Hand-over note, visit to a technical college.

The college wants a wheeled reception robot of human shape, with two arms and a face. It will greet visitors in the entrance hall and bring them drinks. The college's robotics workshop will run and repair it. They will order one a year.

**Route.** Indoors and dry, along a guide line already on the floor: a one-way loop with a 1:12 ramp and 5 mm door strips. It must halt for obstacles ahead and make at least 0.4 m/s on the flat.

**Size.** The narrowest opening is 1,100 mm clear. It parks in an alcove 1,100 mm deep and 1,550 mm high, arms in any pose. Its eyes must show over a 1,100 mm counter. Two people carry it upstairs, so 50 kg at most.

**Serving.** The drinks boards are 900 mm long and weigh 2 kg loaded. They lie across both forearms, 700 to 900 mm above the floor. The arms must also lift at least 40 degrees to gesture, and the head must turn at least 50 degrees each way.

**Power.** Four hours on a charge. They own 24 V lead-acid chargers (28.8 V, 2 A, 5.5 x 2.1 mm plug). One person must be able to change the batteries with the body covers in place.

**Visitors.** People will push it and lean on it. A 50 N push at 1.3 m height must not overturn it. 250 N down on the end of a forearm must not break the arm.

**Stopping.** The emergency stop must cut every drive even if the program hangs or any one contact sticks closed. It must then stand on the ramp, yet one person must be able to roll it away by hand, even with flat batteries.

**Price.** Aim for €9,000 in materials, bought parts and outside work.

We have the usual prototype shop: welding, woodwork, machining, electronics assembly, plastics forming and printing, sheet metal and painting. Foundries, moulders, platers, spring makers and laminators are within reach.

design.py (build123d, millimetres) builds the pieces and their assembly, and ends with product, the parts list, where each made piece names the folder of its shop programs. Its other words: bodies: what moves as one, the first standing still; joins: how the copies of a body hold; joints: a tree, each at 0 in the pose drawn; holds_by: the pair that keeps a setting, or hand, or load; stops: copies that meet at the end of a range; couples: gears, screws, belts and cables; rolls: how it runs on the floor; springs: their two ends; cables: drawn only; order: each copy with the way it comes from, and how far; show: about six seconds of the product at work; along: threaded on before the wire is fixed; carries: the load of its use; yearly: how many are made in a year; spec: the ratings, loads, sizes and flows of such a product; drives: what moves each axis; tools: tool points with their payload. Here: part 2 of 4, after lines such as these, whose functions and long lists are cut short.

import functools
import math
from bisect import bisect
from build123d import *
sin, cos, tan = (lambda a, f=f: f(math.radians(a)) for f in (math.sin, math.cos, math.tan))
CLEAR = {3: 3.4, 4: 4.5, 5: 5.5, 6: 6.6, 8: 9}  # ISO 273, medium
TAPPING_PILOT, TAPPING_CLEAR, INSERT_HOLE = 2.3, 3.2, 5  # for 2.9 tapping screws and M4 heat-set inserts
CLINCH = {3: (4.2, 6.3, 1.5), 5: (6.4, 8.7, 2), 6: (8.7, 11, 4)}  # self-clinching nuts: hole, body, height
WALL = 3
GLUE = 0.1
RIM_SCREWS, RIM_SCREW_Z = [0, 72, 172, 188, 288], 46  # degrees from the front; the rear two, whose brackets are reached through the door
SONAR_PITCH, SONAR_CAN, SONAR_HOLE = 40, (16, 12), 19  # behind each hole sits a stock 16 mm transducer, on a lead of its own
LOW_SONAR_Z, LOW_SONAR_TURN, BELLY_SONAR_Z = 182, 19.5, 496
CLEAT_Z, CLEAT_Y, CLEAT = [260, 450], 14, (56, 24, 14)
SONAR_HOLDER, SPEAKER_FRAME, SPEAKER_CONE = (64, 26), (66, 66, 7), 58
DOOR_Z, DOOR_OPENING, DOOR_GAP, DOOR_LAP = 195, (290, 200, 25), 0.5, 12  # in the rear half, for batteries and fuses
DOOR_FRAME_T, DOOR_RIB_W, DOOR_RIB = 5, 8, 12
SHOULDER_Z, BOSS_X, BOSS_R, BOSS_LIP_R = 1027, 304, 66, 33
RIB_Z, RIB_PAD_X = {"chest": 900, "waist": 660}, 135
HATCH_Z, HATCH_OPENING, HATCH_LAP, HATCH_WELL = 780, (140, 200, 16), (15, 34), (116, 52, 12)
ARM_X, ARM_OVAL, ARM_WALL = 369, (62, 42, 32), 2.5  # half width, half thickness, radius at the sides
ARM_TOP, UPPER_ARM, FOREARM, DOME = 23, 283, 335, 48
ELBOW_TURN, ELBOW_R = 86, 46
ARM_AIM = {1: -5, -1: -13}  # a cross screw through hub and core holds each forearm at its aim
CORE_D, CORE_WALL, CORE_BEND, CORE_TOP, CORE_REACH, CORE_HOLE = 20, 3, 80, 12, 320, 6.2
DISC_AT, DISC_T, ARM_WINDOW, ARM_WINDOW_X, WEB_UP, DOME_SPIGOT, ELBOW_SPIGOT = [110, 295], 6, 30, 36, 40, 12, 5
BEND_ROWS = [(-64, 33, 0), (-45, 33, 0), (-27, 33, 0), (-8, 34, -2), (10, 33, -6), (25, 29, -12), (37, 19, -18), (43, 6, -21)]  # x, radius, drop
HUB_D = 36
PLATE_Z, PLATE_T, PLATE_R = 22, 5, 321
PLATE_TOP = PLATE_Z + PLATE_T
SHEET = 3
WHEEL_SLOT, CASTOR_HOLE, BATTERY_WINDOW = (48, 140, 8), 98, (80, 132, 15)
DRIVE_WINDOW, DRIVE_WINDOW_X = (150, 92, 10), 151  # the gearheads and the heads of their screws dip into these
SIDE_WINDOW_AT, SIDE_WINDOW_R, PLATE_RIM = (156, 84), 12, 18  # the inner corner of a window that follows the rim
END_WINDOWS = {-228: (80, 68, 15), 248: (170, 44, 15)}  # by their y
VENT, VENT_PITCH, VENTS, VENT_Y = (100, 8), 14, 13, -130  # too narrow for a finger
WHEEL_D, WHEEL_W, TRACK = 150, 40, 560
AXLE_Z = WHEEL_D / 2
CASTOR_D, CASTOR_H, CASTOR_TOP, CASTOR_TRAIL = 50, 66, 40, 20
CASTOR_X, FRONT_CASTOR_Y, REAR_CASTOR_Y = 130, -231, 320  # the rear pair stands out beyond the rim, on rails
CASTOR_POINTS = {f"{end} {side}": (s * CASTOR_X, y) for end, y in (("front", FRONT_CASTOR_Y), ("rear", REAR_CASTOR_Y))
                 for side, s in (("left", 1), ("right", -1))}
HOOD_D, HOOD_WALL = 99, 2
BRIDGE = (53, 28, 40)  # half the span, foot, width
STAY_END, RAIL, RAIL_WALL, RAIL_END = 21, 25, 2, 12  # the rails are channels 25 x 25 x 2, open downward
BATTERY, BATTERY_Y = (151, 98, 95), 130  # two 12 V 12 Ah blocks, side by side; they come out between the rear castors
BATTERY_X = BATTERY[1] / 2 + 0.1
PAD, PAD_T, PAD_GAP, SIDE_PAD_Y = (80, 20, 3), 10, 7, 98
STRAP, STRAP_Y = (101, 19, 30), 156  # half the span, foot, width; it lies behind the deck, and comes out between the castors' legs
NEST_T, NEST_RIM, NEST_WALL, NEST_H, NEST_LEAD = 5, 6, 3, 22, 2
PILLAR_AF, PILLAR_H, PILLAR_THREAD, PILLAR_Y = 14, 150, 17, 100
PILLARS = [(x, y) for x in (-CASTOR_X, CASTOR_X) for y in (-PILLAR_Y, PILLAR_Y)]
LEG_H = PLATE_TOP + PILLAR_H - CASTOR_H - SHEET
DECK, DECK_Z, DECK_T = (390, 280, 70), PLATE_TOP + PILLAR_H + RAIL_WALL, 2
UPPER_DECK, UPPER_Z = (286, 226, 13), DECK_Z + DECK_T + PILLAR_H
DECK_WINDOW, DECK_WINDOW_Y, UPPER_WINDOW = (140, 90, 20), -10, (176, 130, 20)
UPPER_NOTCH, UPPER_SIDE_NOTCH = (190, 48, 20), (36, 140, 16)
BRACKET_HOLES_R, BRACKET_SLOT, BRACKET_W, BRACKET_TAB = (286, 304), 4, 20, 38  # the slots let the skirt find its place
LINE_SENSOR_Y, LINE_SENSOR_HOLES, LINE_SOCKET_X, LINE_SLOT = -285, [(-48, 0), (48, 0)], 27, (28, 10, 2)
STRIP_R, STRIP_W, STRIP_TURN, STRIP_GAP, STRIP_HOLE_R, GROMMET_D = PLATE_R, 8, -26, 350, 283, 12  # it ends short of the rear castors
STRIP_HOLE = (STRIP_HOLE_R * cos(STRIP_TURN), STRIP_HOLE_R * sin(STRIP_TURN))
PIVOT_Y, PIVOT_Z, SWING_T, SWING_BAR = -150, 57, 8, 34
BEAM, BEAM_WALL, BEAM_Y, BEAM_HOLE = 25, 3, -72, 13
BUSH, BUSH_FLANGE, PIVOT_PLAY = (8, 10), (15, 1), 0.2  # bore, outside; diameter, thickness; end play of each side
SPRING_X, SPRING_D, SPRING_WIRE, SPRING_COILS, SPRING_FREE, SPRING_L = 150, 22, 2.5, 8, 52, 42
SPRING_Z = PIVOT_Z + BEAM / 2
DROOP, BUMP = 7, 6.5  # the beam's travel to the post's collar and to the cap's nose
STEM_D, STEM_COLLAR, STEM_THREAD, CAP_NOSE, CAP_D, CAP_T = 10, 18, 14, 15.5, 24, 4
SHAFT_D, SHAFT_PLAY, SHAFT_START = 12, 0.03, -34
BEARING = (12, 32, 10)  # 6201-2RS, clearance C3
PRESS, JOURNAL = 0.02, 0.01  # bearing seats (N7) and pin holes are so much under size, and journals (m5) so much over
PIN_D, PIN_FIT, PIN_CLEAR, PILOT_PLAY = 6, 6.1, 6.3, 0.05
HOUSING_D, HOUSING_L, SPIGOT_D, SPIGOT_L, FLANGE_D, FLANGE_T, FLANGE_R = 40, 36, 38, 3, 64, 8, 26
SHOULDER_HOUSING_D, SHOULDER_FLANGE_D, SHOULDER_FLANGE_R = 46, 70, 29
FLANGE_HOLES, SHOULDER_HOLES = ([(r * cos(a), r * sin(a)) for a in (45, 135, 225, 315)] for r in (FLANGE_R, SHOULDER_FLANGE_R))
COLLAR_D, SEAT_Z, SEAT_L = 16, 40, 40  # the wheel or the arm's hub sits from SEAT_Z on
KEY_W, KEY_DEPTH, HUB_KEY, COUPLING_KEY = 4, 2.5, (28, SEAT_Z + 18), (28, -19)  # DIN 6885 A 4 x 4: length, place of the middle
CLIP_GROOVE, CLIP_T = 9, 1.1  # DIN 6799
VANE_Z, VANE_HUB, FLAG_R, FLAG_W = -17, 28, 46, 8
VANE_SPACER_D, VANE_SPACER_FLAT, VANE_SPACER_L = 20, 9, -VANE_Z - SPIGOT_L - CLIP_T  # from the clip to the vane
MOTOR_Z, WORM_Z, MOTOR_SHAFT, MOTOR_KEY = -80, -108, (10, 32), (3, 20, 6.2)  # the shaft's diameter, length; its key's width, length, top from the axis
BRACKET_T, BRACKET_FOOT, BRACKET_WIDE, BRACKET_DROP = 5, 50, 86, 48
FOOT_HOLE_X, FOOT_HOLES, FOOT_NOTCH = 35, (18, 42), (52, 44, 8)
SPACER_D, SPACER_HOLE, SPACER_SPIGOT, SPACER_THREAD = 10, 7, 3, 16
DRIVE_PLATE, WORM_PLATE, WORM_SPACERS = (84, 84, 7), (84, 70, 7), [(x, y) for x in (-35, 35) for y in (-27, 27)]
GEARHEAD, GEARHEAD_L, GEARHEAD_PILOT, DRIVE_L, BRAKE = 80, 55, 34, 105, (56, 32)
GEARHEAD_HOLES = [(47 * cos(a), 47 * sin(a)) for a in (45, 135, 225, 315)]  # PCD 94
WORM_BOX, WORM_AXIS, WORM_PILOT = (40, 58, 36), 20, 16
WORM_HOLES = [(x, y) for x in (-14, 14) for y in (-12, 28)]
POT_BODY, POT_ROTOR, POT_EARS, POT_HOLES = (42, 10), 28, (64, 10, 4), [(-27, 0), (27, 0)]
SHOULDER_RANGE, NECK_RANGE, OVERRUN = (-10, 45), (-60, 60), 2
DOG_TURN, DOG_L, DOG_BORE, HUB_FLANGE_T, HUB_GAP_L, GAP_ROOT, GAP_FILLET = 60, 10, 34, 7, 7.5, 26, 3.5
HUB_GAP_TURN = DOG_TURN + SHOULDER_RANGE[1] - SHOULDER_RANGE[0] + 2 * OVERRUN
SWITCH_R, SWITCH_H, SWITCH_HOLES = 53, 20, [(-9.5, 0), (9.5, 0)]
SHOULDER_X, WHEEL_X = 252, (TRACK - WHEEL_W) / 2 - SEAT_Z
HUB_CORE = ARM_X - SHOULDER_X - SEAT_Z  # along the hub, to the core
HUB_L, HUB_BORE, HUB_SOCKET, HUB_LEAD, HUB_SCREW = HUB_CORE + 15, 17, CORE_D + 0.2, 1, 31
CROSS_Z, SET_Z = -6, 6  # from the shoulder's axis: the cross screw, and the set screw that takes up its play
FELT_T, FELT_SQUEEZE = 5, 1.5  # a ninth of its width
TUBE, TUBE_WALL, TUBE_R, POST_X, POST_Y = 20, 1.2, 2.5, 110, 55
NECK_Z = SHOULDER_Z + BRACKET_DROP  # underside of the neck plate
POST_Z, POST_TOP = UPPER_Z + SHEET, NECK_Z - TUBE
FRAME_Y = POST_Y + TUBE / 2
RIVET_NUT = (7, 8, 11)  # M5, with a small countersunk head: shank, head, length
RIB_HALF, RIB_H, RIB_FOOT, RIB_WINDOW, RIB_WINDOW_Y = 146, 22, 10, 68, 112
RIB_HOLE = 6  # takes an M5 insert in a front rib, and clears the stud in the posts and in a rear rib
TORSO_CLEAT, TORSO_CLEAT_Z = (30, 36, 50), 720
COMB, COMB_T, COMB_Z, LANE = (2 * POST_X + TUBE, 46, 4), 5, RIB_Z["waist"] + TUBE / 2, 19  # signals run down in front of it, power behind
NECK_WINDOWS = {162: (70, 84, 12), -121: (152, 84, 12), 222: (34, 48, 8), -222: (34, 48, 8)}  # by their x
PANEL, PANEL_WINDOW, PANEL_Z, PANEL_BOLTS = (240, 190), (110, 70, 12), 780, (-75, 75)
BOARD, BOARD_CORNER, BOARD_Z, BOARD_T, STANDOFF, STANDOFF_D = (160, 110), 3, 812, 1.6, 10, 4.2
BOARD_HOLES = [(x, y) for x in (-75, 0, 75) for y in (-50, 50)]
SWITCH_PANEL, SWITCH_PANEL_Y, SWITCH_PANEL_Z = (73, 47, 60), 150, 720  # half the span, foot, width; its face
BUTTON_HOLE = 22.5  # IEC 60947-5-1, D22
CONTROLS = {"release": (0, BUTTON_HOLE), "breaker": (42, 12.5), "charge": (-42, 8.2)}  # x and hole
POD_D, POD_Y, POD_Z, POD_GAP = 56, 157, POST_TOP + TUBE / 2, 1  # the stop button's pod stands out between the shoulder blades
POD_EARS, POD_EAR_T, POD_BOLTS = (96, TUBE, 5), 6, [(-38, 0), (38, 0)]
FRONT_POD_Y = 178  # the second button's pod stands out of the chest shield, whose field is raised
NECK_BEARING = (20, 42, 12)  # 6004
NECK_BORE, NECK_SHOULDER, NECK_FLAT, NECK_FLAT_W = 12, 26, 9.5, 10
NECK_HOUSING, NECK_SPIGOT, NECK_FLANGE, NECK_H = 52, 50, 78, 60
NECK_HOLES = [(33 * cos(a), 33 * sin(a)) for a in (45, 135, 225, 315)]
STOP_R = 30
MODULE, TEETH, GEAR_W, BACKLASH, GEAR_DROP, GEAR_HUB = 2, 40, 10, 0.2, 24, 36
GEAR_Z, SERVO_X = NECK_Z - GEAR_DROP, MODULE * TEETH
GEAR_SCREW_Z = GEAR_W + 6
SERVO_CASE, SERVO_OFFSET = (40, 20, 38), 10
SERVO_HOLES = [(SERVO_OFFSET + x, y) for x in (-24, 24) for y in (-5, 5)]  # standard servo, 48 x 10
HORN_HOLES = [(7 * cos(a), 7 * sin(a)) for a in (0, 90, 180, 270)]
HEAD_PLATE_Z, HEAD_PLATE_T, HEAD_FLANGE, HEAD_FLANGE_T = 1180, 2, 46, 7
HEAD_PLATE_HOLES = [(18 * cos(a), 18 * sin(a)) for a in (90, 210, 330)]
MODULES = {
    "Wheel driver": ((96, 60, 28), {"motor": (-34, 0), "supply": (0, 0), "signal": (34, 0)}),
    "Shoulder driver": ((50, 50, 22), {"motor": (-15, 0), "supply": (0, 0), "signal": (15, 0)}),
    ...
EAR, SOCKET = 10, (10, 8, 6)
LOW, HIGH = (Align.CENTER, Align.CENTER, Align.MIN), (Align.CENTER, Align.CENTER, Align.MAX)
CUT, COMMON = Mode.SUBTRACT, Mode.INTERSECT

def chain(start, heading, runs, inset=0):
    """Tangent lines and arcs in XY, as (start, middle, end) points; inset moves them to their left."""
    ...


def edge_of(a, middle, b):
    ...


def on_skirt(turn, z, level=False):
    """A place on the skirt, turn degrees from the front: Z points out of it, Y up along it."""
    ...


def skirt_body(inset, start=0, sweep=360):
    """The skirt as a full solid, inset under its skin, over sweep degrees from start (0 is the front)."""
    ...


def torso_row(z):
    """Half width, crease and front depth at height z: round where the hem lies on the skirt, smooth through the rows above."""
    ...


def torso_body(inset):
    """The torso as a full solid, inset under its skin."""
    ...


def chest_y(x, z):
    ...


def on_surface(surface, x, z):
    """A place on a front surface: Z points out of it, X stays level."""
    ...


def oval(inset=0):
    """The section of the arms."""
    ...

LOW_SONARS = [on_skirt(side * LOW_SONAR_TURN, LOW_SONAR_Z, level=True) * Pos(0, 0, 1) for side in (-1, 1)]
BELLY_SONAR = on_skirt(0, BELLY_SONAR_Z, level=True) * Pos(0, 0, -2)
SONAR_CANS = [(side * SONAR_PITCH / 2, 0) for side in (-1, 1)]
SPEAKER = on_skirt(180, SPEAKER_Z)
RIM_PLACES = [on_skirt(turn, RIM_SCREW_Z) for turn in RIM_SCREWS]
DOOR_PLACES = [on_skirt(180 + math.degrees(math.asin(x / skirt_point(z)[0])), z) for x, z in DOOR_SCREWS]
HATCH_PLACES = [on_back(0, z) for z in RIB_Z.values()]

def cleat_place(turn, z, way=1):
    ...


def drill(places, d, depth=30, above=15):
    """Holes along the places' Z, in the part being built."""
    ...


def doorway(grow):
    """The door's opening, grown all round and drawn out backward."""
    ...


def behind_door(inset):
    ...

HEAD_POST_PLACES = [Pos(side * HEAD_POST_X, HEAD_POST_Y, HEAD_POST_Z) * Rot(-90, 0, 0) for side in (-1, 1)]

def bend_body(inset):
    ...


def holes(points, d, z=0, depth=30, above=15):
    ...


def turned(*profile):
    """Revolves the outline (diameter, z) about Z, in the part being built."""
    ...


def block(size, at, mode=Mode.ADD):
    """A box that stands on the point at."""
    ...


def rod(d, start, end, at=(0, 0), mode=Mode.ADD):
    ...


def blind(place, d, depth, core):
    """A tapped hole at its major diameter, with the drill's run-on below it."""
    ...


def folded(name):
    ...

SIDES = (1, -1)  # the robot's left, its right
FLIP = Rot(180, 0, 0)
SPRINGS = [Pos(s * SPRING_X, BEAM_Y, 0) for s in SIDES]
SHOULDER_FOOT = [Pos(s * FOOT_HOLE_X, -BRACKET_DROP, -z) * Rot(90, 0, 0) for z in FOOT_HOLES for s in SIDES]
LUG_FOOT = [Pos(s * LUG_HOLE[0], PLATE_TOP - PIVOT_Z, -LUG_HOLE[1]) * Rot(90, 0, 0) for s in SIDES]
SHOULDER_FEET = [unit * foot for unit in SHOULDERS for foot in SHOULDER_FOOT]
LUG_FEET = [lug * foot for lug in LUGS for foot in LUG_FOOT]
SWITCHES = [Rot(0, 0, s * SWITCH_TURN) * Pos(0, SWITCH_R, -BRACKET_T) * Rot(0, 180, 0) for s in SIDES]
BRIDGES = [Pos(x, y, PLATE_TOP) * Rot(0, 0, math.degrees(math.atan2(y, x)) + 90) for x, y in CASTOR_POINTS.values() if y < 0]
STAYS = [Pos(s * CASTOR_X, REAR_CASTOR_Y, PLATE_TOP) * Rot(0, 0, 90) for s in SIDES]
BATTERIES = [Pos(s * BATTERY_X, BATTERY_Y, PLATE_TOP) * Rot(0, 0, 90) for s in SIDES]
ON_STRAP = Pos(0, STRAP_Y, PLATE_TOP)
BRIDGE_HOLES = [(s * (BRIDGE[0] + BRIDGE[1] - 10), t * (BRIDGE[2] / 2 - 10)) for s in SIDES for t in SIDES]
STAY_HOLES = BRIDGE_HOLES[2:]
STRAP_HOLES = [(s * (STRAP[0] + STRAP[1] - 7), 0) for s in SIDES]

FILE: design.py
POCKET, POCKET_Y = (2 * (BATTERY_X + PAD_GAP) + BATTERY[1], BATTERY[0] + PAD_GAP), BATTERY_Y + PAD_GAP / 2
PADS = [*(ON_STRAP * Pos(s * BATTERY_X, 0, BATTERY[2] + PAD_GAP) * FLIP for s in SIDES),
        *(Plane((s * POCKET[0] / 2, SIDE_PAD_Y, PLATE_TOP + PAD[1] / 2), x_dir=(0, 1, 0), z_dir=(-s, 0, 0)).location for s in SIDES),
        *(Pos(s * BATTERY_X, POCKET_Y + POCKET[1] / 2, PLATE_TOP + PAD[1] / 2) * Rot(90, 0, 0) for s in SIDES)]
SKIRT_BRACKETS = [Rot(0, 0, turn) for turn in RIM_SCREWS]
BRACKET_HOLES = [(0, -r) for r in BRACKET_HOLES_R]
LINE_SENSOR = Pos(0, LINE_SENSOR_Y, PLATE_Z) * FLIP
ON_DECK = Pos(0, 0, DECK_Z + DECK_T)
ON_PANEL = Plane((0, -FRAME_Y, PANEL_Z), x_dir=(-1, 0, 0), z_dir=(0, 1, 0)).location
ON_BOARD = ON_PANEL * Pos(0, BOARD_Z - PANEL_Z, STANDOFF - DECK_T)
DECK_MODULES = {
    "Wheel driver-1": Pos(158, 0) * Rot(0, 0, -90), "Wheel driver-2": Pos(-158, 0) * Rot(0, 0, -90),
    "Shoulder driver-1": Pos(70, -100) * Rot(0, 0, -90), "Shoulder driver-2": Pos(-70, -100) * Rot(0, 0, -90),
    "Converter 12 V-1": Pos(0, -100) * Rot(0, 0, -90), "Converter 6 V-1": Pos(-98, -12) * Rot(0, 0, -90),
    "Converter 5 V-1": Pos(98, -12) * Rot(0, 0, -90),
    "Fuse holder-1": Pos(78, 118), "Battery guard-1": Pos(0, 115), "Relay-1": Pos(-72, 118),
    "Terminal block-1": Pos(60, 62), "Terminal block-2": Pos(-60, 62)}
PANEL_MODULES = {"Sound module-1": Pos(-20, -66), "Radio module-1": Pos(60, -66)}
MODULE_PLACES = {**{name: ON_DECK * at for name, at in DECK_MODULES.items()}, **{name: ON_PANEL * at for name, at in PANEL_MODULES.items()}}
SERVO = Pos(SERVO_X, 0, NECK_Z + SHEET)
HALF_TURNS = [Rot(0, 0, turn) for turn in (0, 180)]
ON_POSTS = Pos(0, FRAME_Y, SWITCH_PANEL_Z) * Rot(-90, 0, 0)
SWITCH_BOLTS = [(s * POST_X, SWITCH_PANEL_Z - PANEL_Z - PANEL_BOLTS[0]) for s in SIDES]
ON_SWITCH_PANEL = {name: ON_POSTS * Pos(x, 0, SWITCH_PANEL_Y - FRAME_Y) for name, (x, _) in CONTROLS.items()}
ON_CROSSBAR = Pos(0, FRAME_Y, POD_Z) * Rot(-90, 0, 0)
ON_POD = ON_CROSSBAR * Pos(0, 0, POD_Y - FRAME_Y)
ON_FRONT_POD = HALF_TURNS[1] * ON_CROSSBAR * Pos(0, 0, FRONT_POD_Y - FRAME_Y)
SONARS = [*LOW_SONARS, BELLY_SONAR]
SONAR_L, SONAR_SCREWS, SONAR_PORTS = 20, [(-8, 7), (8, 7)], [(x, -6) for x in (-10, 0, 10)]
SONAR_BACK = Pos(0, 0, -SONAR_L) * FLIP
SPEAKER_DEPTH, SPEAKER_SCREWS = 16, [(x, y) for x in (-26, 26) for y in (-26, 26)]


def kind_of(copy):
    return next(kind for kind in MODULES if copy.startswith(kind))


def ears(copy):
    return [(s * (MODULES[kind_of(copy)][0][0] + EAR) / 2, 0) for s in SIDES]


def spread(places, points):
    """The points on each of the places."""
    return [place * Pos(*point) for place in places for point in points]


def flat(places):
    return [(place.position.X, place.position.Y) for place in places]


# ======== Chassis

def make_base_plate():
    with BuildSketch() as side_windows:
        with Locations(SIDE_WINDOW_AT):
            Rectangle(PLATE_R, PLATE_R, align=Align.MIN)
        Circle(PLATE_R - PLATE_RIM, mode=COMMON)
        fillet(side_windows.vertices(), SIDE_WINDOW_R)
        mirror(about=Plane.YZ)
    with BuildPart() as part:
        with BuildSketch():
            Circle(PLATE_R)
            with GridLocations(TRACK, 0, 2, 1):
                RectangleRounded(*WHEEL_SLOT, mode=CUT)
            with GridLocations(2 * DRIVE_WINDOW_X, 0, 2, 1):
                RectangleRounded(*DRIVE_WINDOW, mode=CUT)
            add(side_windows.sketch, mode=CUT)
            for y, window in END_WINDOWS.items():
                with Locations((0, y)):
                    RectangleRounded(*window, mode=CUT)
            with Locations(*CASTOR_POINTS.values()):
                Circle(CASTOR_HOLE / 2, mode=CUT)
            with Locations((0, VENT_Y)), GridLocations(VENT_PITCH, 0, VENTS, 1):
                SlotOverall(*VENT, rotation=90, mode=CUT)
            with Locations(*flat(BATTERIES)):
                RectangleRounded(*BATTERY_WINDOW, mode=CUT)
            with Locations((LINE_SOCKET_X, LINE_SENSOR_Y)):
                RectangleRounded(*LINE_SLOT, mode=CUT)  # the line sensor is plugged in from above
        extrude(amount=PLATE_T)
        holes([*PILLARS, *flat(SPRINGS)], CLEAR[6])
        holes(flat([*LUG_FEET, *spread(BRIDGES, BRIDGE_HOLES), *spread(STAYS, STAY_HOLES), *spread([ON_STRAP], STRAP_HOLES),
                    *spread(SKIRT_BRACKETS, BRACKET_HOLES)]), 5)
        holes(flat(spread([LINE_SENSOR], LINE_SENSOR_HOLES)), 3)
        holes([STRIP_HOLE], GROMMET_D)  # for the light strip's lead
    return part.part


def make_castor_bridge():
    with BuildPart() as part:
        add(folded("castor bridge"))
        fillet(part.edges().filter_by(Axis.Z).filter_by(lambda e: abs(e.center().X) > BRIDGE[0] + BRIDGE[1] - 1), 5)
        holes(BRIDGE_HOLES, CLEAR[5])
        holes([(0, 0)], CLEAR[8], CASTOR_H - PLATE_TOP)
    return part.part


def make_castor_stay():
    """It ties the foot of a rear castor's leg to the base plate."""
    with BuildPart() as part:
        add(folded("castor stay"))
        fillet(part.edges().filter_by(Axis.Z).group_by(Axis.X)[0], 5)
        fillet(part.edges().filter_by(Axis.Z).group_by(Axis.X)[-1], 18)
        holes(STAY_HOLES, CLEAR[5])
        holes([(0, 0)], CLEAR[8], CASTOR_H - PLATE_TOP)
    return part.part


RAIL_HOLES = [(x, 0) for x in (-PILLAR_Y, PILLAR_Y, REAR_CASTOR_Y)]
RAIL_FROM, RAIL_TO = -PILLAR_Y - RAIL_END, REAR_CASTOR_Y + RAIL_END


def make_castor_rail():
    """Clamped between the deck and two pillars, it carries the body out to a rear castor. Its back lies on z = 0."""
    with BuildPart() as part:
        with BuildSketch(Plane.YZ.offset(RAIL_FROM)):
            Rectangle(RAIL, RAIL, align=(Align.CENTER, Align.MIN))
            with Locations((0, RAIL_WALL)):
                Rectangle(RAIL - 2 * RAIL_WALL, RAIL, align=(Align.CENTER, Align.MIN), mode=CUT)
        extrude(amount=RAIL_TO - RAIL_FROM)
        holes(RAIL_HOLES, CLEAR[6])
    return part.part


def make_battery_strap():
    with BuildPart() as part:
        add(folded("battery strap"))
        fillet(part.edges().filter_by(Axis.Z).filter_by(lambda e: abs(e.center().X) > STRAP[0] + STRAP[1] - 1), 5)
        holes(STRAP_HOLES, CLEAR[5])
    return part.part


def make_battery_nest():
    """A wall with a lead-in round the feet of both batteries, which the foam presses together and forward; its origin is under the strap."""
    with BuildPart() as part:
        for rim, height in ((NEST_RIM, NEST_T), (NEST_WALL, NEST_H)):
            with BuildSketch():
                with Locations((0, POCKET_Y - STRAP_Y)):
                    RectangleRounded(POCKET[0] + 2 * rim, POCKET[1] + 2 * rim, rim)
            extrude(amount=height)
        with BuildSketch():
            RectangleRounded(2 * (STRAP[0] + STRAP[1]), STRAP[2], 5)
        extrude(amount=NEST_T)
        block((*POCKET, NEST_H), (0, POCKET_Y - STRAP_Y, 0), CUT)
        chamfer(part.faces().sort_by(Axis.Z)[-1].inner_wires()[0].edges(), NEST_LEAD)
        block((2 * (STRAP[0] + STRAP[1]), STRAP[2] + 2, NEST_H), (0, 0, NEST_T), CUT)  # the strap's feet pass through the wall
        holes(STRAP_HOLES, CLEAR[5])
    return part.part


def make_battery_pad():
    with BuildPart() as part:
        with BuildSketch():
            RectangleRounded(*PAD)
        extrude(amount=PAD_T)
    return part.part


def ring(outside, bore, t):
    with BuildPart() as part:
        with BuildSketch():
            Circle(outside / 2)
            Circle(bore / 2, mode=CUT)
        extrude(amount=t)
    return part.part


def make_castor_hood():
    """Bonded under the bridge or the stay, it shuts the castor's opening against fingers and fluff."""
    rim, bore, inside = PLATE_TOP + 0.5 - CASTOR_H, CASTOR_TOP + 1, HOOD_D - 2 * HOOD_WALL
    with BuildPart() as part:
        turned((bore, 0), (HOOD_D - 8, 0), (HOOD_D, -4), (HOOD_D, rim), (inside, rim), (inside, -5), (inside - 6, -HOOD_WALL),
               (bore, -HOOD_WALL))
    return part.part


def make_skirt_bracket():
    with BuildPart() as part:
        add(folded("skirt bracket"))
        with BuildSketch(Plane.XY.offset(PLATE_TOP)):
            with Locations(*BRACKET_HOLES):
                SlotCenterToCenter(BRACKET_SLOT, CLEAR[5], rotation=90)
        extrude(amount=SHEET, mode=CUT)
        drill(RIM_PLACES[:1], CLINCH[6][0], 10, 0)
    return part.part


def pillar(height, lower_thread):
    """M6 at the top; lower_thread is the diameter and the core of the other."""
    with BuildPart() as part:
        with BuildSketch():
            RegularPolygon(PILLAR_AF / 2, 6, major_radius=False)
        extrude(amount=height)
        for end, (d, core) in ((FLIP, lower_thread), (Pos(0, 0, height), (6, 5))):
            blind(end, d, PILLAR_THREAD, core)
    return part.part


def make_pillar():
    return pillar(PILLAR_H, (6, 5))


def make_castor_leg():
    """It is screwed onto a rear castor's stem, and stands under the rail."""
    return pillar(LEG_H, (8, 6.75))


def make_lower_deck():
    with BuildPart() as part:
        with BuildSketch():
            RectangleRounded(*DECK)
            with Locations((0, DECK_WINDOW_Y)):
                RectangleRounded(*DECK_WINDOW, mode=CUT)
        extrude(amount=DECK_T)
        holes(PILLARS, CLEAR[6])
        holes([point for name, at in DECK_MODULES.items() for point in flat(spread([at], ears(name)))], CLINCH[3][0])
    return part.part


# ======== Suspension

BEAM_L = 2 * (WHEEL_X - SWING_T)
COLLAR_H, STEM_H, CAP_L = SPRING_Z - BEAM - DROOP - PLATE_TOP, SPRING_Z + BUMP - PLATE_TOP, SPRING_L - BUMP
STEM = [(STEM_COLLAR - 1, 0), (STEM_COLLAR, 0.5), (STEM_COLLAR, COLLAR_H), (STEM_D, COLLAR_H), (STEM_D, STEM_H - 0.5), (STEM_D - 1, STEM_H)]
CAP = [(CAP_NOSE - 1, 0), (CAP_NOSE, 0.5), (CAP_NOSE, CAP_L), (CAP_D, CAP_L), (CAP_D, CAP_L + CAP_T)]


def swing_to(reach, z, face):
    """The angle of the swing frame at which a face of its beam meets an edge at height z, reach behind the spring's axis."""
    y, z = BEAM_Y + reach - PIVOT_Y, z - PIVOT_Z
    return round(math.degrees(math.atan2(z, y) - math.asin(face / math.hypot(y, z))), 2)


SWING_RANGE = [swing_to(STEM_COLLAR / 2, PLATE_TOP + COLLAR_H, -BEAM / 2), swing_to(CAP[0][0] / 2, PLATE_TOP + STEM_H, BEAM / 2)]


def make_swing_arm():
    """About the wheel's axis, with X toward the rear."""
    pivot = (PIVOT_Y, PIVOT_Z - AXLE_Z)
    with BuildPart() as part:
        with BuildSketch() as outline:
            RectangleRounded(*DRIVE_PLATE)
            with Locations((pivot[0] / 2, pivot[1])):
                SlotCenterToCenter(-PIVOT_Y, SWING_BAR)
            fillet(outline.vertices().sort_by_distance((-DRIVE_PLATE[0] / 2, pivot[1] + SWING_BAR / 2, 0))[0], 12)
        extrude(amount=SWING_T)
        bearing_seat(FLANGE_HOLES, FLANGE_R, GEARHEAD_HOLES)
        holes([pivot], BUSH[1])
    return part.part


def make_swing_beam():
    """It ties the two swing arms together, so that the robot doesn't lean on its springs."""
    with BuildPart() as part:
        with BuildSketch(Plane.YZ):
            Rectangle(BEAM, BEAM)
            Rectangle(BEAM - 2 * BEAM_WALL, BEAM - 2 * BEAM_WALL, mode=CUT)
        extrude(amount=BEAM_L / 2, both=True)
        holes([(s * SPRING_X, 0) for s in SIDES], BEAM_HOLE)
    return part.part


def make_pivot_lug():
    with BuildPart() as part:
        add(folded("pivot lug"))
        fillet(part.edges().filter_by(Axis.Z).group_by(Axis.Y)[-1], 10)
        holes([(0, 0)], PIN_FIT)
        drill(LUG_FOOT, CLEAR[5], BRACKET_T, 1)
    return part.part


def make_spring_post():
    """It stands through the beam, which hangs on its collar when the robot is lifted."""
    with BuildPart() as part:
        turned((0, 0), *STEM, (0, STEM_H))
        for end in (FLIP, Pos(0, 0, STEM_H)):
            blind(end, 6, STEM_THREAD, 5)
    return part.part


def make_spring_cap():
    """Its flange seats the spring; its nose guides it, and is the beam's upper stop."""
    with BuildPart() as part:
        turned((CLEAR[6], 0), *CAP, (CLEAR[6], CAP_L + CAP_T))
    return part.part


def make_wheel_spring():
    return ring(SPRING_D, SPRING_D - 2 * SPRING_WIRE, SPRING_L)


# ======== Frame

def make_upper_deck():
    with BuildPart() as part:
        with BuildSketch():
            RectangleRounded(*UPPER_DECK)
            RectangleRounded(*UPPER_WINDOW, mode=CUT)
            with GridLocations(0, UPPER_DECK[1], 1, 2):
                RectangleRounded(*UPPER_NOTCH, mode=CUT)
            with GridLocations(UPPER_DECK[0], 0, 2, 1):
                RectangleRounded(*UPPER_SIDE_NOTCH, mode=CUT)
        extrude(amount=SHEET)
        holes(PILLARS, CLEAR[6])
    return part.part


def square_tube(length):
    with BuildSketch() as section:
        RectangleRounded(TUBE, TUBE, TUBE_R)
        RectangleRounded(TUBE - 2 * TUBE_WALL, TUBE - 2 * TUBE_WALL, TUBE_R - TUBE_WALL, mode=CUT)
    return extrude(section.sketch, length, mode=Mode.PRIVATE)


RIB_STUD_HOLES, RIVET_HOLES = ([Pos(0, -TUBE / 2, z - POST_Z) * Rot(90, 0, 0) for z in heights]
                               for heights in (RIB_Z.values(), [PANEL_Z + y for y in PANEL_BOLTS]))
RUNG_L, CROSSBAR_L = 2 * POST_Y - TUBE, 2 * SHOULDER_X - 10
RUNG_HOLE = Pos(0, TUBE / 2, RUNG_L / 2) * Rot(-90, 0, 0)
COMB_HOLES = [(s * POST_X, 0) for s in SIDES]
CROSSBAR_HOLES = [Pos(0, TUBE / 2, CROSSBAR_L / 2 + x) * Rot(-90, 0, 0) for x, _ in POD_BOLTS]


def make_post():
    with BuildPart() as part:
        add(square_tube(POST_TOP - POST_Z))
        drill(RIB_STUD_HOLES, RIB_HOLE)
        with Locations(*RIVET_HOLES):
            CounterSinkHole(RIVET_NUT[0] / 2, RIVET_NUT[1] / 2, 5, 90)
    return part.part


def make_rung():
    """A rib stud runs through it, and clamps the posts against its ends."""
    with BuildPart() as part:
        add(square_tube(RUNG_L))
        drill([RUNG_HOLE], TAPPING_PILOT, 5)
    return part.part


def make_cable_comb():
    """Each lead that runs down the trunk is pushed into a notch, which takes its weight off its plug."""
    with BuildPart() as part:
        with BuildSketch():
            RectangleRounded(*COMB)
            for x, y, d in risers():
                with Locations(Location((x, y), math.copysign(90, y))):
                    Circle(d / 2, mode=CUT)
                    Rectangle(TUBE, 0.8 * d, align=(Align.MIN, Align.CENTER), mode=CUT)
        extrude(amount=COMB_T)
        holes(COMB_HOLES, TAPPING_CLEAR)
    return part.part


def make_crossbar():
    with BuildPart() as part:
        add(square_tube(CROSSBAR_L))
        with Locations(*CROSSBAR_HOLES):
            CounterSinkHole(RIVET_NUT[0] / 2, RIVET_NUT[1] / 2, 5, 90)
    return part.part


def make_neck_plate():
    with BuildPart() as part:
        with BuildSketch():
            RectangleRounded(2 * SHOULDER_X, 2 * FRAME_Y - 10, 8)
            Circle(NECK_SPIGOT / 2 + 0.15, mode=CUT)
            with Locations((0, STOP_R - 5)):
                SlotCenterToCenter(10, PIN_CLEAR, rotation=90, mode=CUT)  # the stop pin clocks the housing
            with Locations((SERVO_X + SERVO_OFFSET, 0)):
                RectangleRounded(SERVO_CASE[0] + 1, SERVO_CASE[1] + 1, 0.5, mode=CUT)
            for x, window in NECK_WINDOWS.items():
                with Locations((x, 0)):
                    RectangleRounded(*window, mode=CUT)
        extrude(amount=SHEET)
        holes(flat(SHOULDER_FEET), CLEAR[5])
        holes(NECK_HOLES, CLINCH[5][0])
        holes(flat(spread([SERVO], SERVO_HOLES)), 3)
    return part.part


def make_board_panel():
    with BuildPart() as part:
        with BuildSketch():
            RectangleRounded(*PANEL, 8)
            with Locations((0, BOARD_Z - PANEL_Z)):
                RectangleRounded(*PANEL_WINDOW, mode=CUT)
        extrude(amount=-DECK_T)
        holes([(x, y) for x in (-POST_X, POST_X) for y in PANEL_BOLTS], CLEAR[5])
        holes([(x, y + BOARD_Z - PANEL_Z) for x, y in BOARD_HOLES], STANDOFF_D)
        holes([point for name, at in PANEL_MODULES.items() for point in flat(spread([at], ears(name)))], CLINCH[3][0])
    return part.part


def make_controller_board():
    with BuildPart() as part:
        with BuildSketch():
            RectangleRounded(*BOARD, BOARD_CORNER)
        extrude(amount=BOARD_T)
        holes(BOARD_HOLES, 3.2)
    return part.part


def rib(z):
    """It carries a half of the torso: bonded in front, screwed to inserts behind. Two studs through the frame hold a pair of ribs, by nuts at the back."""
    pads = [on_surface(chest_y, x, z) * Pos(0, 0, -WALL) for x in (-RIB_PAD_X, 0, RIB_PAD_X)]
    bolts = [Pos(x, -FRAME_Y, z) * Rot(90, 0, 0) for x in (-POST_X, POST_X)]
    with BuildPart() as inside:
        block((2 * RIB_HALF + 20, 200, 3), (0, -FRAME_Y - 100, z - RIB_H / 2 - 0.5))
        with Locations((0, -RIB_WINDOW_Y, z)):
            Cylinder(RIB_WINDOW / 2, 2 * RIB_H, mode=CUT)
        with Locations(*bolts):
            Box(TUBE, RIB_H + 2, RIB_FOOT, align=LOW)
        with Locations(*(pad * Pos(0, 0, 2) for pad in pads)):
            Cylinder(6.5, 14, align=HIGH)
    with BuildPart() as part:
        block((2 * RIB_HALF, 200, RIB_H), (0, -FRAME_Y - 100, z - RIB_H / 2))
        add(torso_body(WALL + 0.05), mode=COMMON)
        add(torso_body(2 * WALL) - inside.part, mode=CUT)
        drill(bolts, RIB_HOLE)
        drill([bolt * Pos(0, 0, RIB_FOOT) for bolt in bolts], 14, 0, 120)
        drill(pads, INSERT_HOLE, 10, 2)
    return part.part


def make_chest_rib():
    return rib(RIB_Z["chest"])


def make_waist_rib():
    return rib(RIB_Z["waist"])


def make_torso_cleat():
    """Bonded inside the front half, it lines the back half up with it."""
    with BuildPart() as part:
        block(TORSO_CLEAT, (torso_row(TORSO_CLEAT_Z)[0] - 5, 0, TORSO_CLEAT_Z - TORSO_CLEAT[2] / 2))
        add(torso_body(WALL + 0.05), mode=COMMON)
        add(torso_body(2 * WALL), mode=CUT)
    return part.part


def make_switch_panel():
    """Bolted to the rear posts, it carries the brake release, the breaker and the charging socket, whatever covers are off."""
    with BuildPart() as part:
        add(folded("switch panel"))
        fillet(part.edges().filter_by(Axis.Z).filter_by(lambda e: abs(e.center().X) > SWITCH_PANEL[0] + SWITCH_PANEL[1] - 1), 5)
        holes(SWITCH_BOLTS, CLEAR[5])
        for x, d in CONTROLS.values():
            holes([(x, 0)], d, SWITCH_PANEL_Y - FRAME_Y)
    return part.part


def stop_pod(length):
    """Bolted to a crossbar, it holds the whole of a stop button proud of the torso's shell, which comes off over it."""
    with BuildPart() as part:
        with BuildSketch():
            RectangleRounded(*POD_EARS)
        extrude(amount=POD_EAR_T)
        rod(POD_D, 0, length)
        chamfer(part.edges().group_by(Axis.Z)[-1], 1)
        rod(POD_D - 2 * WALL, 0, length - WALL, mode=CUT)
        holes([(0, 0)], BUTTON_HOLE, length)
        holes(POD_BOLTS, CLEAR[5])
    return part.part


def make_stop_pod():
    return stop_pod(POD_Y - FRAME_Y)


def make_front_stop_pod():
    return stop_pod(FRONT_POD_Y - FRAME_Y)


def make_rear_hatch():
    """A lapped cover over the controller, with an open well round the switches; no lead is tied to it."""
    w, h, r = HATCH_OPENING
    with BuildPart() as well:
        with BuildSketch(Plane.XZ.offset(-SWITCH_PANEL_Y - 1)):
            with Locations((0, SWITCH_PANEL_Z)):
                RectangleRounded(HATCH_WELL[0] + 2 * WALL, HATCH_WELL[1] + 2 * WALL, HATCH_WELL[2] + WALL)
        extrude(amount=-80)
    with BuildPart() as part:
        with BuildSketch(Plane.XZ.offset(25 - SWITCH_PANEL_Y)):
            with Locations((0, HATCH_Z)):
                RectangleRounded(w + 2 * HATCH_LAP[0], h + 2 * HATCH_LAP[1], r + HATCH_LAP[0])
        extrude(amount=-100)
        add(torso_body(-WALL), mode=COMMON)
        add(torso_body(-0.05) - well.part, mode=CUT)
        with BuildSketch(Plane.XZ.offset(-SWITCH_PANEL_Y)):
            with Locations((0, SWITCH_PANEL_Z)):
                RectangleRounded(*HATCH_WELL)
        extrude(amount=-80, mode=CUT)
        drill(HATCH_PLACES, CLEAR[4], 5)
    return part.part

# ======== Fittings bonded inside the skirt

def skirt_lining(turn):
    return skirt_body(WALL + 0.03, turn - 25, 50)


def cleat(z):
    """Bonded to the front half; the rear half is screwed to its insert."""
    with BuildPart() as part:
        with Locations(on_skirt(90, z)):
            Box(*CLEAT, align=HIGH)
        add(skirt_lining(90), mode=COMMON)
        drill([cleat_place(90, z, way) for way in SIDES], INSERT_HOLE)
    return part.part


def make_lower_cleat():
    return cleat(CLEAT_Z[0])


def make_upper_cleat():
    return cleat(CLEAT_Z[1])


def make_door_frame():
    """Half of its width is bonded round the opening; the door lies on the other half, whose rib bears a battery on its way in."""
    with BuildPart() as rib:
        add(doorway(DOOR_RIB_W - DOOR_LAP))
        add(behind_door(WALL + DOOR_RIB), mode=CUT)
    with BuildPart() as part:
        add(doorway(DOOR_LAP))
        add(behind_door(WALL + DOOR_FRAME_T), mode=CUT)
        add(rib.part)
        add(doorway(-DOOR_LAP), mode=CUT)
        with Locations(*DOOR_PLACES):
            Cylinder(6.5, WALL + DOOR_RIB + 1, align=HIGH)
        add(behind_door(WALL + 0.03), mode=COMMON)
        drill(DOOR_PLACES, INSERT_HOLE)
    return part.part


def sonar_holder(place, turn):
    with BuildPart() as part:
        with Locations(place * Pos(0, 0, -SONAR_L)):
            Box(*SONAR_HOLDER, 2 * SONAR_L, align=LOW)
        add(skirt_lining(turn), mode=COMMON)
        drill(spread([place], SONAR_CANS), SONAR_CAN[0] + 0.3, SONAR_CAN[1])
        drill(spread([place], SONAR_CANS), SONAR_CAN[0] - 5)
        drill(spread([place * SONAR_BACK], SONAR_SCREWS), TAPPING_PILOT, 10, 1)
    return part.part


def make_low_sonar_holder():
    return sonar_holder(LOW_SONARS[0], -LOW_SONAR_TURN)


def make_belly_sonar_holder():
    return sonar_holder(BELLY_SONAR, 0)


def make_speaker_ring():
    seat = SPEAKER * Pos(0, 0, -SPEAKER_DEPTH)
    with BuildPart() as part:
        with BuildSketch(Plane(seat)):
            RectangleRounded(*SPEAKER_FRAME)
            Circle(SPEAKER_CONE / 2, mode=CUT)
        extrude(amount=SPEAKER_DEPTH)
        add(skirt_lining(180), mode=COMMON)
        drill([screw * FLIP for screw in spread([seat], SPEAKER_SCREWS)], TAPPING_PILOT, 9.5, 1)
    return part.part


# ======== Wheel and shoulder drives

def bearing_seat(bolts, pin_r, spacers):
    """The holes for a bearing housing and for the spacers of its motor, in the part being built."""
    holes([(0, 0)], SPIGOT_D)
    holes(bolts, 5)
    holes([(0, pin_r)], PIN_FIT)
    holes(spacers, SPACER_HOLE)


def make_shoulder_bracket():
    with BuildPart() as part:
        add(folded("shoulder bracket"))
        fillet(part.edges().filter_by(Axis.Z).group_by(Axis.Y)[-1], 10)
        with BuildSketch(Plane.XZ.offset(BRACKET_DROP)):
            with Locations((0, -BRACKET_FOOT)):
                RectangleRounded(*FOOT_NOTCH)
        extrude(amount=-BRACKET_T, mode=CUT)
        bearing_seat(SHOULDER_HOLES, SHOULDER_FLANGE_R, WORM_SPACERS)
        holes([*flat(spread(SWITCHES, SWITCH_HOLES)), *POT_HOLES], 3)
        drill(SHOULDER_FOOT, 5, BRACKET_T, 1)
    return part.part


def motor_plate(outline, pilot, spacers, bolts=()):
    with BuildPart() as part:
        with BuildSketch():
            RectangleRounded(*outline)
        extrude(amount=BRACKET_T)
        holes([(0, 0)], pilot)
        holes(spacers, SPACER_HOLE)
        if bolts:
            holes(bolts, CLEAR[4])
    return part.part


def make_drive_plate():
    return motor_plate(DRIVE_PLATE, GEARHEAD_PILOT, GEARHEAD_HOLES)


def make_worm_plate():
    return motor_plate(WORM_PLATE, WORM_PILOT, WORM_SPACERS, WORM_HOLES)


DRIVE_SPACER_L, WORM_SPACER_L = -MOTOR_Z - BRACKET_T - SWING_T, -WORM_Z - 2 * BRACKET_T  # between the shoulders
SPACER_END = [(SPACER_HOLE - PILOT_PLAY - 0.6, -SPACER_SPIGOT), (SPACER_HOLE - PILOT_PLAY, 0.3 - SPACER_SPIGOT), (SPACER_HOLE - PILOT_PLAY, 0),
              (SPACER_D, 0)]


def spacer(length):
    with BuildPart() as part:
        turned((0, -SPACER_SPIGOT), *SPACER_END, *((d, length - z) for d, z in SPACER_END[::-1]), (0, length + SPACER_SPIGOT))
        for end in (Pos(0, 0, -SPACER_SPIGOT) * FLIP, Pos(0, 0, length + SPACER_SPIGOT)):
            blind(end, 5, SPACER_THREAD, 4.2)
    return part.part


def make_drive_spacer():
    return spacer(DRIVE_SPACER_L)


def make_worm_spacer():
    return spacer(WORM_SPACER_L)


def housing_profile(bearing, spigot, flange, body, length, rim=0):
    """From the spigot's end, at z = 0, over the flange to the far end, and back through both bearing seats. Dogs are cut from a rim beyond them."""
    _, outside, wide = bearing
    seat, top, waist, end = outside - PRESS, SPIGOT_L + FLANGE_T, outside - 4, length + rim
    mouth = ([(DOG_BORE + 1, end), (DOG_BORE, end - 0.5), (DOG_BORE, length), (seat, length - 1)] if rim
             else [(seat + 1, length), (seat, length - 0.5)])
    return [(spigot - 1, 0), (spigot, 0.5), (spigot, SPIGOT_L), (flange - 1, SPIGOT_L), (flange, SPIGOT_L + 0.5), (flange, top - 0.5),
            (flange - 1, top), (body, top), (body, end - 0.5), (body - 1, end), *mouth, (seat, length - wide), (waist, length - wide),
            (waist, wide), (seat, wide), (seat, 0.5), (seat + 1, 0)]


HOUSING = housing_profile(BEARING, SPIGOT_D - PILOT_PLAY, FLANGE_D, HOUSING_D, SPIGOT_L + HOUSING_L)
SHOULDER_HOUSING = housing_profile(BEARING, SPIGOT_D - PILOT_PLAY, SHOULDER_FLANGE_D, SHOULDER_HOUSING_D, SPIGOT_L + HOUSING_L, DOG_L)
NECK_HOUSING_PROFILE = housing_profile(NECK_BEARING, NECK_SPIGOT, NECK_FLANGE, NECK_HOUSING, NECK_H)


def housing(profile, bolts, pin_r):
    with BuildPart() as part:
        turned(*profile)
        holes(bolts, CLEAR[5], SPIGOT_L, 1, FLANGE_T)
        holes([(0, pin_r)], PIN_D - PRESS, SPIGOT_L, 1, FLANGE_T)
    return part.part


def make_bearing_housing():
    return housing(HOUSING, FLANGE_HOLES, FLANGE_R)


def dog_gaps(middle, turn, z, depth):
    """Two opposite gaps with radial flanks, turn degrees wide, in the part being built."""
    with BuildSketch(mode=Mode.PRIVATE) as gap:
        Polygon((0, 0), *((SHOULDER_HOUSING_D * cos(a), SHOULDER_HOUSING_D * sin(a)) for a in (-turn / 2, 0, turn / 2)), align=None)
        Circle(GAP_ROOT / 2, mode=CUT)
        fillet([v for v in gap.vertices() if abs(v.Y) > 1 and math.hypot(v.X, v.Y) < DOG_BORE / 2], GAP_FILLET)
    for a in (middle, middle + 180):
        extrude(Pos(0, 0, z) * Rot(0, 0, a) * gap.sketch, depth, (0, 0, 1), mode=CUT)


def housing_gaps(side):
    """Middle and width of the gaps between a housing's dogs; the dogs stand in the middle of the arm's range."""
    return 90 - side * sum(SHOULDER_RANGE) / 2, 180 - DOG_TURN


def shoulder_housing(side):
    with BuildPart() as part:
        add(housing(SHOULDER_HOUSING, SHOULDER_HOLES, SHOULDER_FLANGE_R))
        dog_gaps(*housing_gaps(side), SPIGOT_L + HOUSING_L, DOG_L)
    return part.part


def make_left_shoulder_housing():
    return shoulder_housing(1)


def make_right_shoulder_housing():
    return shoulder_housing(-1)


SHAFT_END, SEAT_D, JOURNAL_D = SEAT_Z + SEAT_L - 1, SHAFT_D - SHAFT_PLAY, SHAFT_D + JOURNAL
GROOVE_W, END_THREAD = CLIP_T + 0.05, 14
SHAFT = [(SEAT_D - 1.4, SHAFT_START), (SEAT_D, SHAFT_START + 0.7), (SEAT_D, -SPIGOT_L - GROOVE_W), (JOURNAL_D, -SPIGOT_L),
         (JOURNAL_D, HOUSING_L),
         (COLLAR_D, HOUSING_L), (COLLAR_D, SEAT_Z), (SEAT_D, SEAT_Z), (SEAT_D, SHAFT_END - 0.7), (SEAT_D - 1.4, SHAFT_END)]
KEYWAY_TO = SHAFT_D / 2 + 1.8


def make_drive_shaft():
    with BuildPart() as part:
        turned((0, SHAFT_START), *SHAFT, (0, SHAFT_END))
        add(Pos(0, 0, -SPIGOT_L - GROOVE_W) * ring(20, CLIP_GROOVE, GROOVE_W), mode=CUT)
        with BuildSketch(Plane.XZ.offset(KEY_DEPTH - SHAFT_D / 2)):
            for length, z in (HUB_KEY, COUPLING_KEY):
                with Locations((0, z)):
                    SlotOverall(length, KEY_W, rotation=90)
        extrude(amount=-5, mode=CUT)
        blind(Pos(0, 0, SHAFT_END), 5, END_THREAD, 4.2)
    return part.part


def arc_slot(radius, middle, half, width):
    """In the sketch being built."""
    arc = Edge.make_three_point_arc(*((radius * cos(middle + k * half), radius * sin(middle + k * half)) for k in (-1, 0, 1)))
    SlotArc(arc, width, mode=CUT)


ARM_MIDDLE = 90 + sum(SHOULDER_RANGE) / 2
VANE_SPACER = [(VANE_SPACER_D - 1, 0), (VANE_SPACER_D, 0.5), (VANE_SPACER_D, VANE_SPACER_L - 0.5), (VANE_SPACER_D - 1, VANE_SPACER_L)]


def make_vane_spacer():
    """Keyed to the shaft, it stops on the clip, and the vane and the coupling stop on it. Its flat turns the potentiometer's rotor."""
    with BuildPart() as part:
        turned(*VANE_SPACER, (SHAFT_D + 1, VANE_SPACER_L), (SHAFT_D, VANE_SPACER_L - 0.5), (SHAFT_D, 0.5), (SHAFT_D + 1, 0))
        block((KEY_W, KEYWAY_TO, VANE_SPACER_L), (0, KEYWAY_TO / 2, 0), CUT)
        split(bisect_by=Plane.XZ.offset(VANE_SPACER_FLAT), keep=Keep.BOTTOM)
    return part.part


def make_limit_vane():
    """Its flag trips a switch at each end of the range. Turned over for the other side.
    The coupling's key clocks it, and retaining compound takes up its play."""
    with BuildPart() as part:
        with BuildSketch():
            Circle(VANE_HUB / 2)
            with Locations(Rot(0, 0, ARM_MIDDLE) * Pos(FLAG_R / 2, 0)):
                RectangleRounded(FLAG_R, FLAG_W, 1.5)
            Circle(SEAT_D / 2 + GLUE, mode=CUT)
            Rectangle(KEY_W + 2 * GLUE, KEYWAY_TO, align=(Align.CENTER, Align.MIN), mode=CUT)
        extrude(amount=SHEET / 2, both=True)
    return part.part


HUB = [(SHOULDER_HOUSING_D - 1, 0), (SHOULDER_HOUSING_D, 0.5), (SHOULDER_HOUSING_D, HUB_FLANGE_T), (HUB_D, HUB_FLANGE_T),
       (HUB_D, HUB_L - 2), (HUB_D - 4, HUB_L)]


def make_arm_hub():
    with BuildPart() as part:
        turned(*HUB, (HUB_BORE, HUB_L), (HUB_BORE, SEAT_L), (SHAFT_D, SEAT_L), (SHAFT_D, 0.5), (SHAFT_D + 1, 0))
        block((KEY_W, KEYWAY_TO, SEAT_L), (0, KEYWAY_TO / 2, 0), CUT)
        dog_gaps(0, HUB_GAP_TURN, 0, HUB_GAP_L)
        drill([Pos(0, -CORE_TOP, HUB_CORE) * Rot(-90, 0, 0)], HUB_SOCKET, 0, 40)
        with Locations(Pos(0, HUB_D / 2, HUB_CORE) * Rot(-90, 0, 0)):
            Cone(HUB_SOCKET / 2, HUB_SOCKET / 2 + HUB_LEAD, HUB_LEAD / tan(30), align=HIGH, mode=CUT)
        drill([Pos(0, -z, HUB_CORE) * Rot(0, 90, 0) for z in (CROSS_Z, SET_Z)], 6, 20, 20)
        drill([Pos(0, 0, HUB_SCREW) * Rot(0, 90, 0)], 4, 20, 20)
    return part.part


def make_end_washer():
    return ring(COLLAR_D, CLEAR[5], SHEET)


def make_felt_ring():
    return ring(2 * (BOSS_LIP_R - WALL + FELT_SQUEEZE), HUB_D, FELT_T)


CORE_LEAD, CORE_CHAMFER = CORE_BEND * tan(ELBOW_TURN / 2), 0.5
CORE_RUNS = [(0, CORE_TOP + UPPER_ARM - CORE_LEAD), (CORE_BEND, -ELBOW_TURN), (0, CORE_REACH - CORE_LEAD)]


def cross_hole(side):
    """On a core; it points straight back once the arm is at its aim."""
    return Rot(0, 0, -ARM_AIM[side]) * Pos(0, CORE_D / 2, CROSS_Z) * Rot(-90, 0, 0)


def arm_core(side):
    path = Wire([Plane.YZ * edge_of(*run) for run in chain((0, CORE_TOP), -90, CORE_RUNS)])
    with BuildPart() as part:
        with BuildSketch(Plane.XY.offset(CORE_TOP)):
            Circle(CORE_D / 2)
            Circle(CORE_D / 2 - CORE_WALL, mode=CUT)
        sweep(path=path)
        chamfer([end.outer_wire().edge() for end in part.faces().filter_by(GeomType.PLANE)], CORE_CHAMFER)
        drill([cross_hole(side)], CORE_HOLE)
    return part.part


def make_left_arm_core():
    return arm_core(1)


def make_right_arm_core():
    return arm_core(-1)


PLUG_D, PLUG_L = CORE_D - 2 * (CORE_WALL + GLUE), 28
PLUG = [(PLUG_D - 1, 0), (PLUG_D, 0.5), (PLUG_D, PLUG_L - 0.5), (PLUG_D - 1, PLUG_L)]
PLUG_HOLE = Pos(0, PLUG_D / 2, PLUG_L - CORE_TOP + CROSS_Z) * Rot(-90, 0, 0)


def make_core_plug():
    """It backs the core's wall under the set screw, and bears on the cross screw."""
    with BuildPart() as part:
        turned((0, 0), *PLUG, (0, PLUG_L))
        drill([PLUG_HOLE], CORE_HOLE)
    return part.part


def make_spacer_disc():
    with BuildPart() as part:
        with BuildSketch():
            add(oval(ARM_WALL + 2 * GLUE))
            Circle(CORE_D / 2 + 2 * GLUE, mode=CUT)
            with GridLocations(2 * ARM_WINDOW_X, 0, 2, 1):
                Circle(ARM_WINDOW / 2, mode=CUT)
        extrude(amount=DISC_T)
    return part.part


def shoulder_bend(side):
    """In the place of the left arm's; its screw and those of the core are reached from the given side."""
    root, behind = BEND_ROWS[0][0], Rot(-90 * side, 0, 0)
    screw = Pos(HUB_SCREW - HUB_CORE, 0, 0) * behind
    with BuildPart() as room:
        add(bend_body(ARM_WALL))
        with Locations(Pos(root - 1, 0, 0) * Rot(0, 90, 0)):
            Cylinder(50, 4, align=LOW, mode=CUT)
            Cylinder(HUB_D / 2 + 3, 42, align=LOW, mode=CUT)
        with Locations(screw):
            Cylinder(7, 50, align=LOW, mode=CUT)
    with BuildPart() as part:
        add(bend_body(0))
        add(room.part, mode=CUT)
        split(bisect_by=Plane.XY.offset(0.5 - ARM_TOP))
        drill([Pos(root, 0, 0) * Rot(0, -90, 0)], HUB_D + 0.3, 48, 1)
        drill([screw], CLEAR[4], 0, 50)
        drill([screw * Pos(0, 0, HUB_D / 2 + 3)], 9, 0, 50)
        drill([Pos(0, 0, z) * behind for z in (CROSS_Z, SET_Z)], 7, 0, 50)
    return part.part


def make_left_shoulder_bend():
    return shoulder_bend(1)


def make_right_shoulder_bend():
    return shoulder_bend(-1)


# ======== Neck

def make_neck_housing():
    return housing(NECK_HOUSING_PROFILE, NECK_HOLES, STOP_R)


NECK_L, NECK_SEAT = HEAD_PLATE_Z - GEAR_Z, GEAR_DROP + NECK_H
NECK_D = NECK_BEARING[0]
NECK_SHAFT = [(NECK_D - 1.03, 0), (NECK_D - 0.03, 0.5), (NECK_D - 0.03, GEAR_DROP - 1), (NECK_D + JOURNAL, GEAR_DROP),
              (NECK_D + JOURNAL, NECK_SEAT), (NECK_SHOULDER, NECK_SEAT), (NECK_SHOULDER, NECK_L - HEAD_FLANGE_T),
              (HEAD_FLANGE - 1, NECK_L - HEAD_FLANGE_T), (HEAD_FLANGE, NECK_L - HEAD_FLANGE_T + 0.5), (HEAD_FLANGE, NECK_L - 0.5),
              (HEAD_FLANGE - 1, NECK_L), (NECK_D, NECK_L), (NECK_D, NECK_L + 1.5), (NECK_D - 1, NECK_L + 2)]


def make_neck_shaft():
    with BuildPart() as part:
        turned((NECK_BORE, 0.5), (NECK_BORE + 1, 0), *NECK_SHAFT, (NECK_BORE + 1, NECK_L + 2), (NECK_BORE, NECK_L + 1.5))
        block((10, NECK_D, NECK_FLAT_W), (-NECK_FLAT - 5, 0, GEAR_SCREW_Z - NECK_FLAT_W / 2), CUT)
        holes(HEAD_PLATE_HOLES, 4, NECK_L, HEAD_FLANGE_T)
    return part.part


def gear_outline():
    """Involute teeth at 20 degrees, with a tooth on +X."""
    pitch = MODULE * TEETH / 2
    base, tip, root = pitch * cos(20), pitch + MODULE, pitch - 1.25 * MODULE
    involute = lambda r: math.degrees(math.tan(a := math.acos(min(base / r, 1))) - a)
    half = lambda r: 90 / TEETH - math.degrees(BACKLASH / 2 / pitch) + involute(pitch) - involute(r)
    at, edges = lambda r, a: Vector(r * cos(a), r * sin(a)), []
    for k in range(TEETH):
        a = 360 * k / TEETH
        radii = (root, pitch - MODULE / 2, pitch + MODULE / 3, tip)
        edges += [Edge.make_spline([at(r, a - half(r)) for r in radii]),
                  Edge.make_three_point_arc(at(tip, a - half(tip)), at(tip, a), at(tip, a + half(tip))),
                  Edge.make_spline([at(r, a + half(r)) for r in radii[::-1]]),
                  Edge.make_three_point_arc(at(root, a + half(root)), at(root, a + 180 / TEETH), at(root, a + 360 / TEETH - half(root)))]
    return Face(Wire(edges))


GEAR_BOSS = [(GEAR_HUB, GEAR_W), (GEAR_HUB, GEAR_DROP - 2), (NECK_SHOULDER, GEAR_DROP - 2), (NECK_SHOULDER, GEAR_DROP)]
STOP_SLOT = (STOP_R, 90, NECK_RANGE[1] + OVERRUN, PIN_D + 1)
HORN_POCKET, HORN_PILOT = (26, 5), 7


def make_neck_gear():
    with BuildPart() as part:
        with BuildSketch():
            add(gear_outline())
            arc_slot(*STOP_SLOT)
        extrude(amount=GEAR_W)
        turned((0, GEAR_W), *GEAR_BOSS, (0, GEAR_DROP))
        holes([(0, 0)], NECK_D, GEAR_DROP)
        drill([Pos(0, 0, GEAR_SCREW_Z) * Rot(0, -90, 0)], 5, 0, GEAR_HUB / 2 + 1)
    return part.part


def make_servo_gear():
    with BuildPart() as part:
        extrude(gear_outline(), GEAR_W, (0, 0, 1))
        rod(HORN_POCKET[0], 0, HORN_POCKET[1], mode=CUT)
        holes([(0, 0)], HORN_PILOT, GEAR_W)
        holes(HORN_HOLES, CLEAR[3], GEAR_W)
    return part.part


def make_head_plate():
    with BuildPart() as part:
        add(folded("head plate"))
        fillet(part.edges().filter_by(Axis.Z).group_by(Axis.Y)[-1], 20)
        holes([(0, 0)], NECK_D + 0.3, HEAD_PLATE_Z)
        holes(HEAD_PLATE_HOLES, CLEAR[4], HEAD_PLATE_Z)
        drill(HEAD_POST_PLACES, CLEAR[4], 1, 5)
    return part.part



HEADS = {"ISO4762": {3: (5.5, 3), 4: (7, 4), 5: (8.5, 5), 6: (10, 6)}, "ISO7380": {4: (7.6, 2.2), 5: (9.5, 2.75), 6: (10.5, 3.3)},
         "TAPPING": {2.2: (4.2, 1.8), 2.9: (5.5, 2.4)}}


@functools.cache
def make_screw(kind, d, length):
    wide, high = HEADS[kind][d]
    crown = [(wide, 0.9 * high), (0.9 * wide, high)] if kind == "ISO4762" else [(wide, 0.2 * high), (0.85 * wide, 0.6 * high),
                                                                                (0.55 * wide, high)]
    tip = [(0.2 * d, -length), (d, 0.8 * d - length)] if kind == "TAPPING" else [(0.76 * d, -length), (d, 0.12 * d - length)]
    with BuildPart() as part:
        turned((0, -length), *tip, (d, 0), (wide, 0), *crown, (0, high))
        with BuildSketch(Plane.XY.offset(high)):
            RegularPolygon(0.25 * wide, 6)
        extrude(amount=-0.55 * high, mode=CUT)
    return part.part


@functools.cache
def make_pin(d, start, end):
    """A dowel, a stud or a set screw."""
    with BuildPart() as part:
        rod(d, start, end)
        chamfer(part.edges().filter_by(GeomType.CIRCLE), 0.1 * d)
    return part.part


@functools.cache
def make_nut(d, across, high):
    with BuildPart() as part:
        with BuildSketch():
            RegularPolygon(across / 2, 6, major_radius=False)
            Circle(d / 2, mode=CUT)
        extrude(amount=high)
    return part.part


@functools.cache
def make_sleeve(outside, bore, start, end):
    """A washer, an insert or a standoff."""
    with BuildPart() as part:
        rod(outside, start, end)
        rod(bore, start, end, mode=CUT)
    return part.part


@functools.cache
def make_clinch_nut(d):
    hole, body, high = CLINCH[d]
    with BuildPart() as part:
        turned((d, -0.9), (hole, -0.9), (hole, 0), (body, 0), (body, high), (d, high))
    return part.part


def make_lock_nut():
    with BuildPart() as part:
        add(make_nut(8, 13, 6.8))
        turned((8, 6.8), (12.2, 6.8), (10.4, 9.2), (8, 9.2))
    return part.part


def make_rivet_nut():
    shank, head, length = RIVET_NUT
    with BuildPart() as part:
        turned((5, 0), (head, 0), (shank, (shank - head) / 2), (shank, -length), (5, -length))
    return part.part


def make_grommet():
    with BuildPart() as part:
        turned((7, -1.5), (13, -1.5), (14, 0), (GROMMET_D, 0), (GROMMET_D, PLATE_T), (16, PLATE_T), (16, PLATE_T + 1.5), (7, PLATE_T + 1.5))
    return part.part


@functools.cache
def make_race(outside, bore, wide):
    """One ring of a ball bearing."""
    with BuildPart() as part:
        add(ring(outside, bore, wide))
        chamfer(part.edges().filter_by(GeomType.CIRCLE), 0.5)
    return part.part


def make_clip():
    with BuildPart() as part:
        rod(18.4, 0, CLIP_T)
        rod(CLIP_GROOVE, 0, CLIP_T, mode=CUT)
        block((10, CLIP_GROOVE - 1.4, CLIP_T), (5, 0, 0), CUT)
    return part.part


def make_key(length, width=KEY_W):
    with BuildPart() as part:
        with BuildSketch(Plane.XZ):
            SlotOverall(length, width, rotation=90)
        extrude(amount=-width)
    return part.part
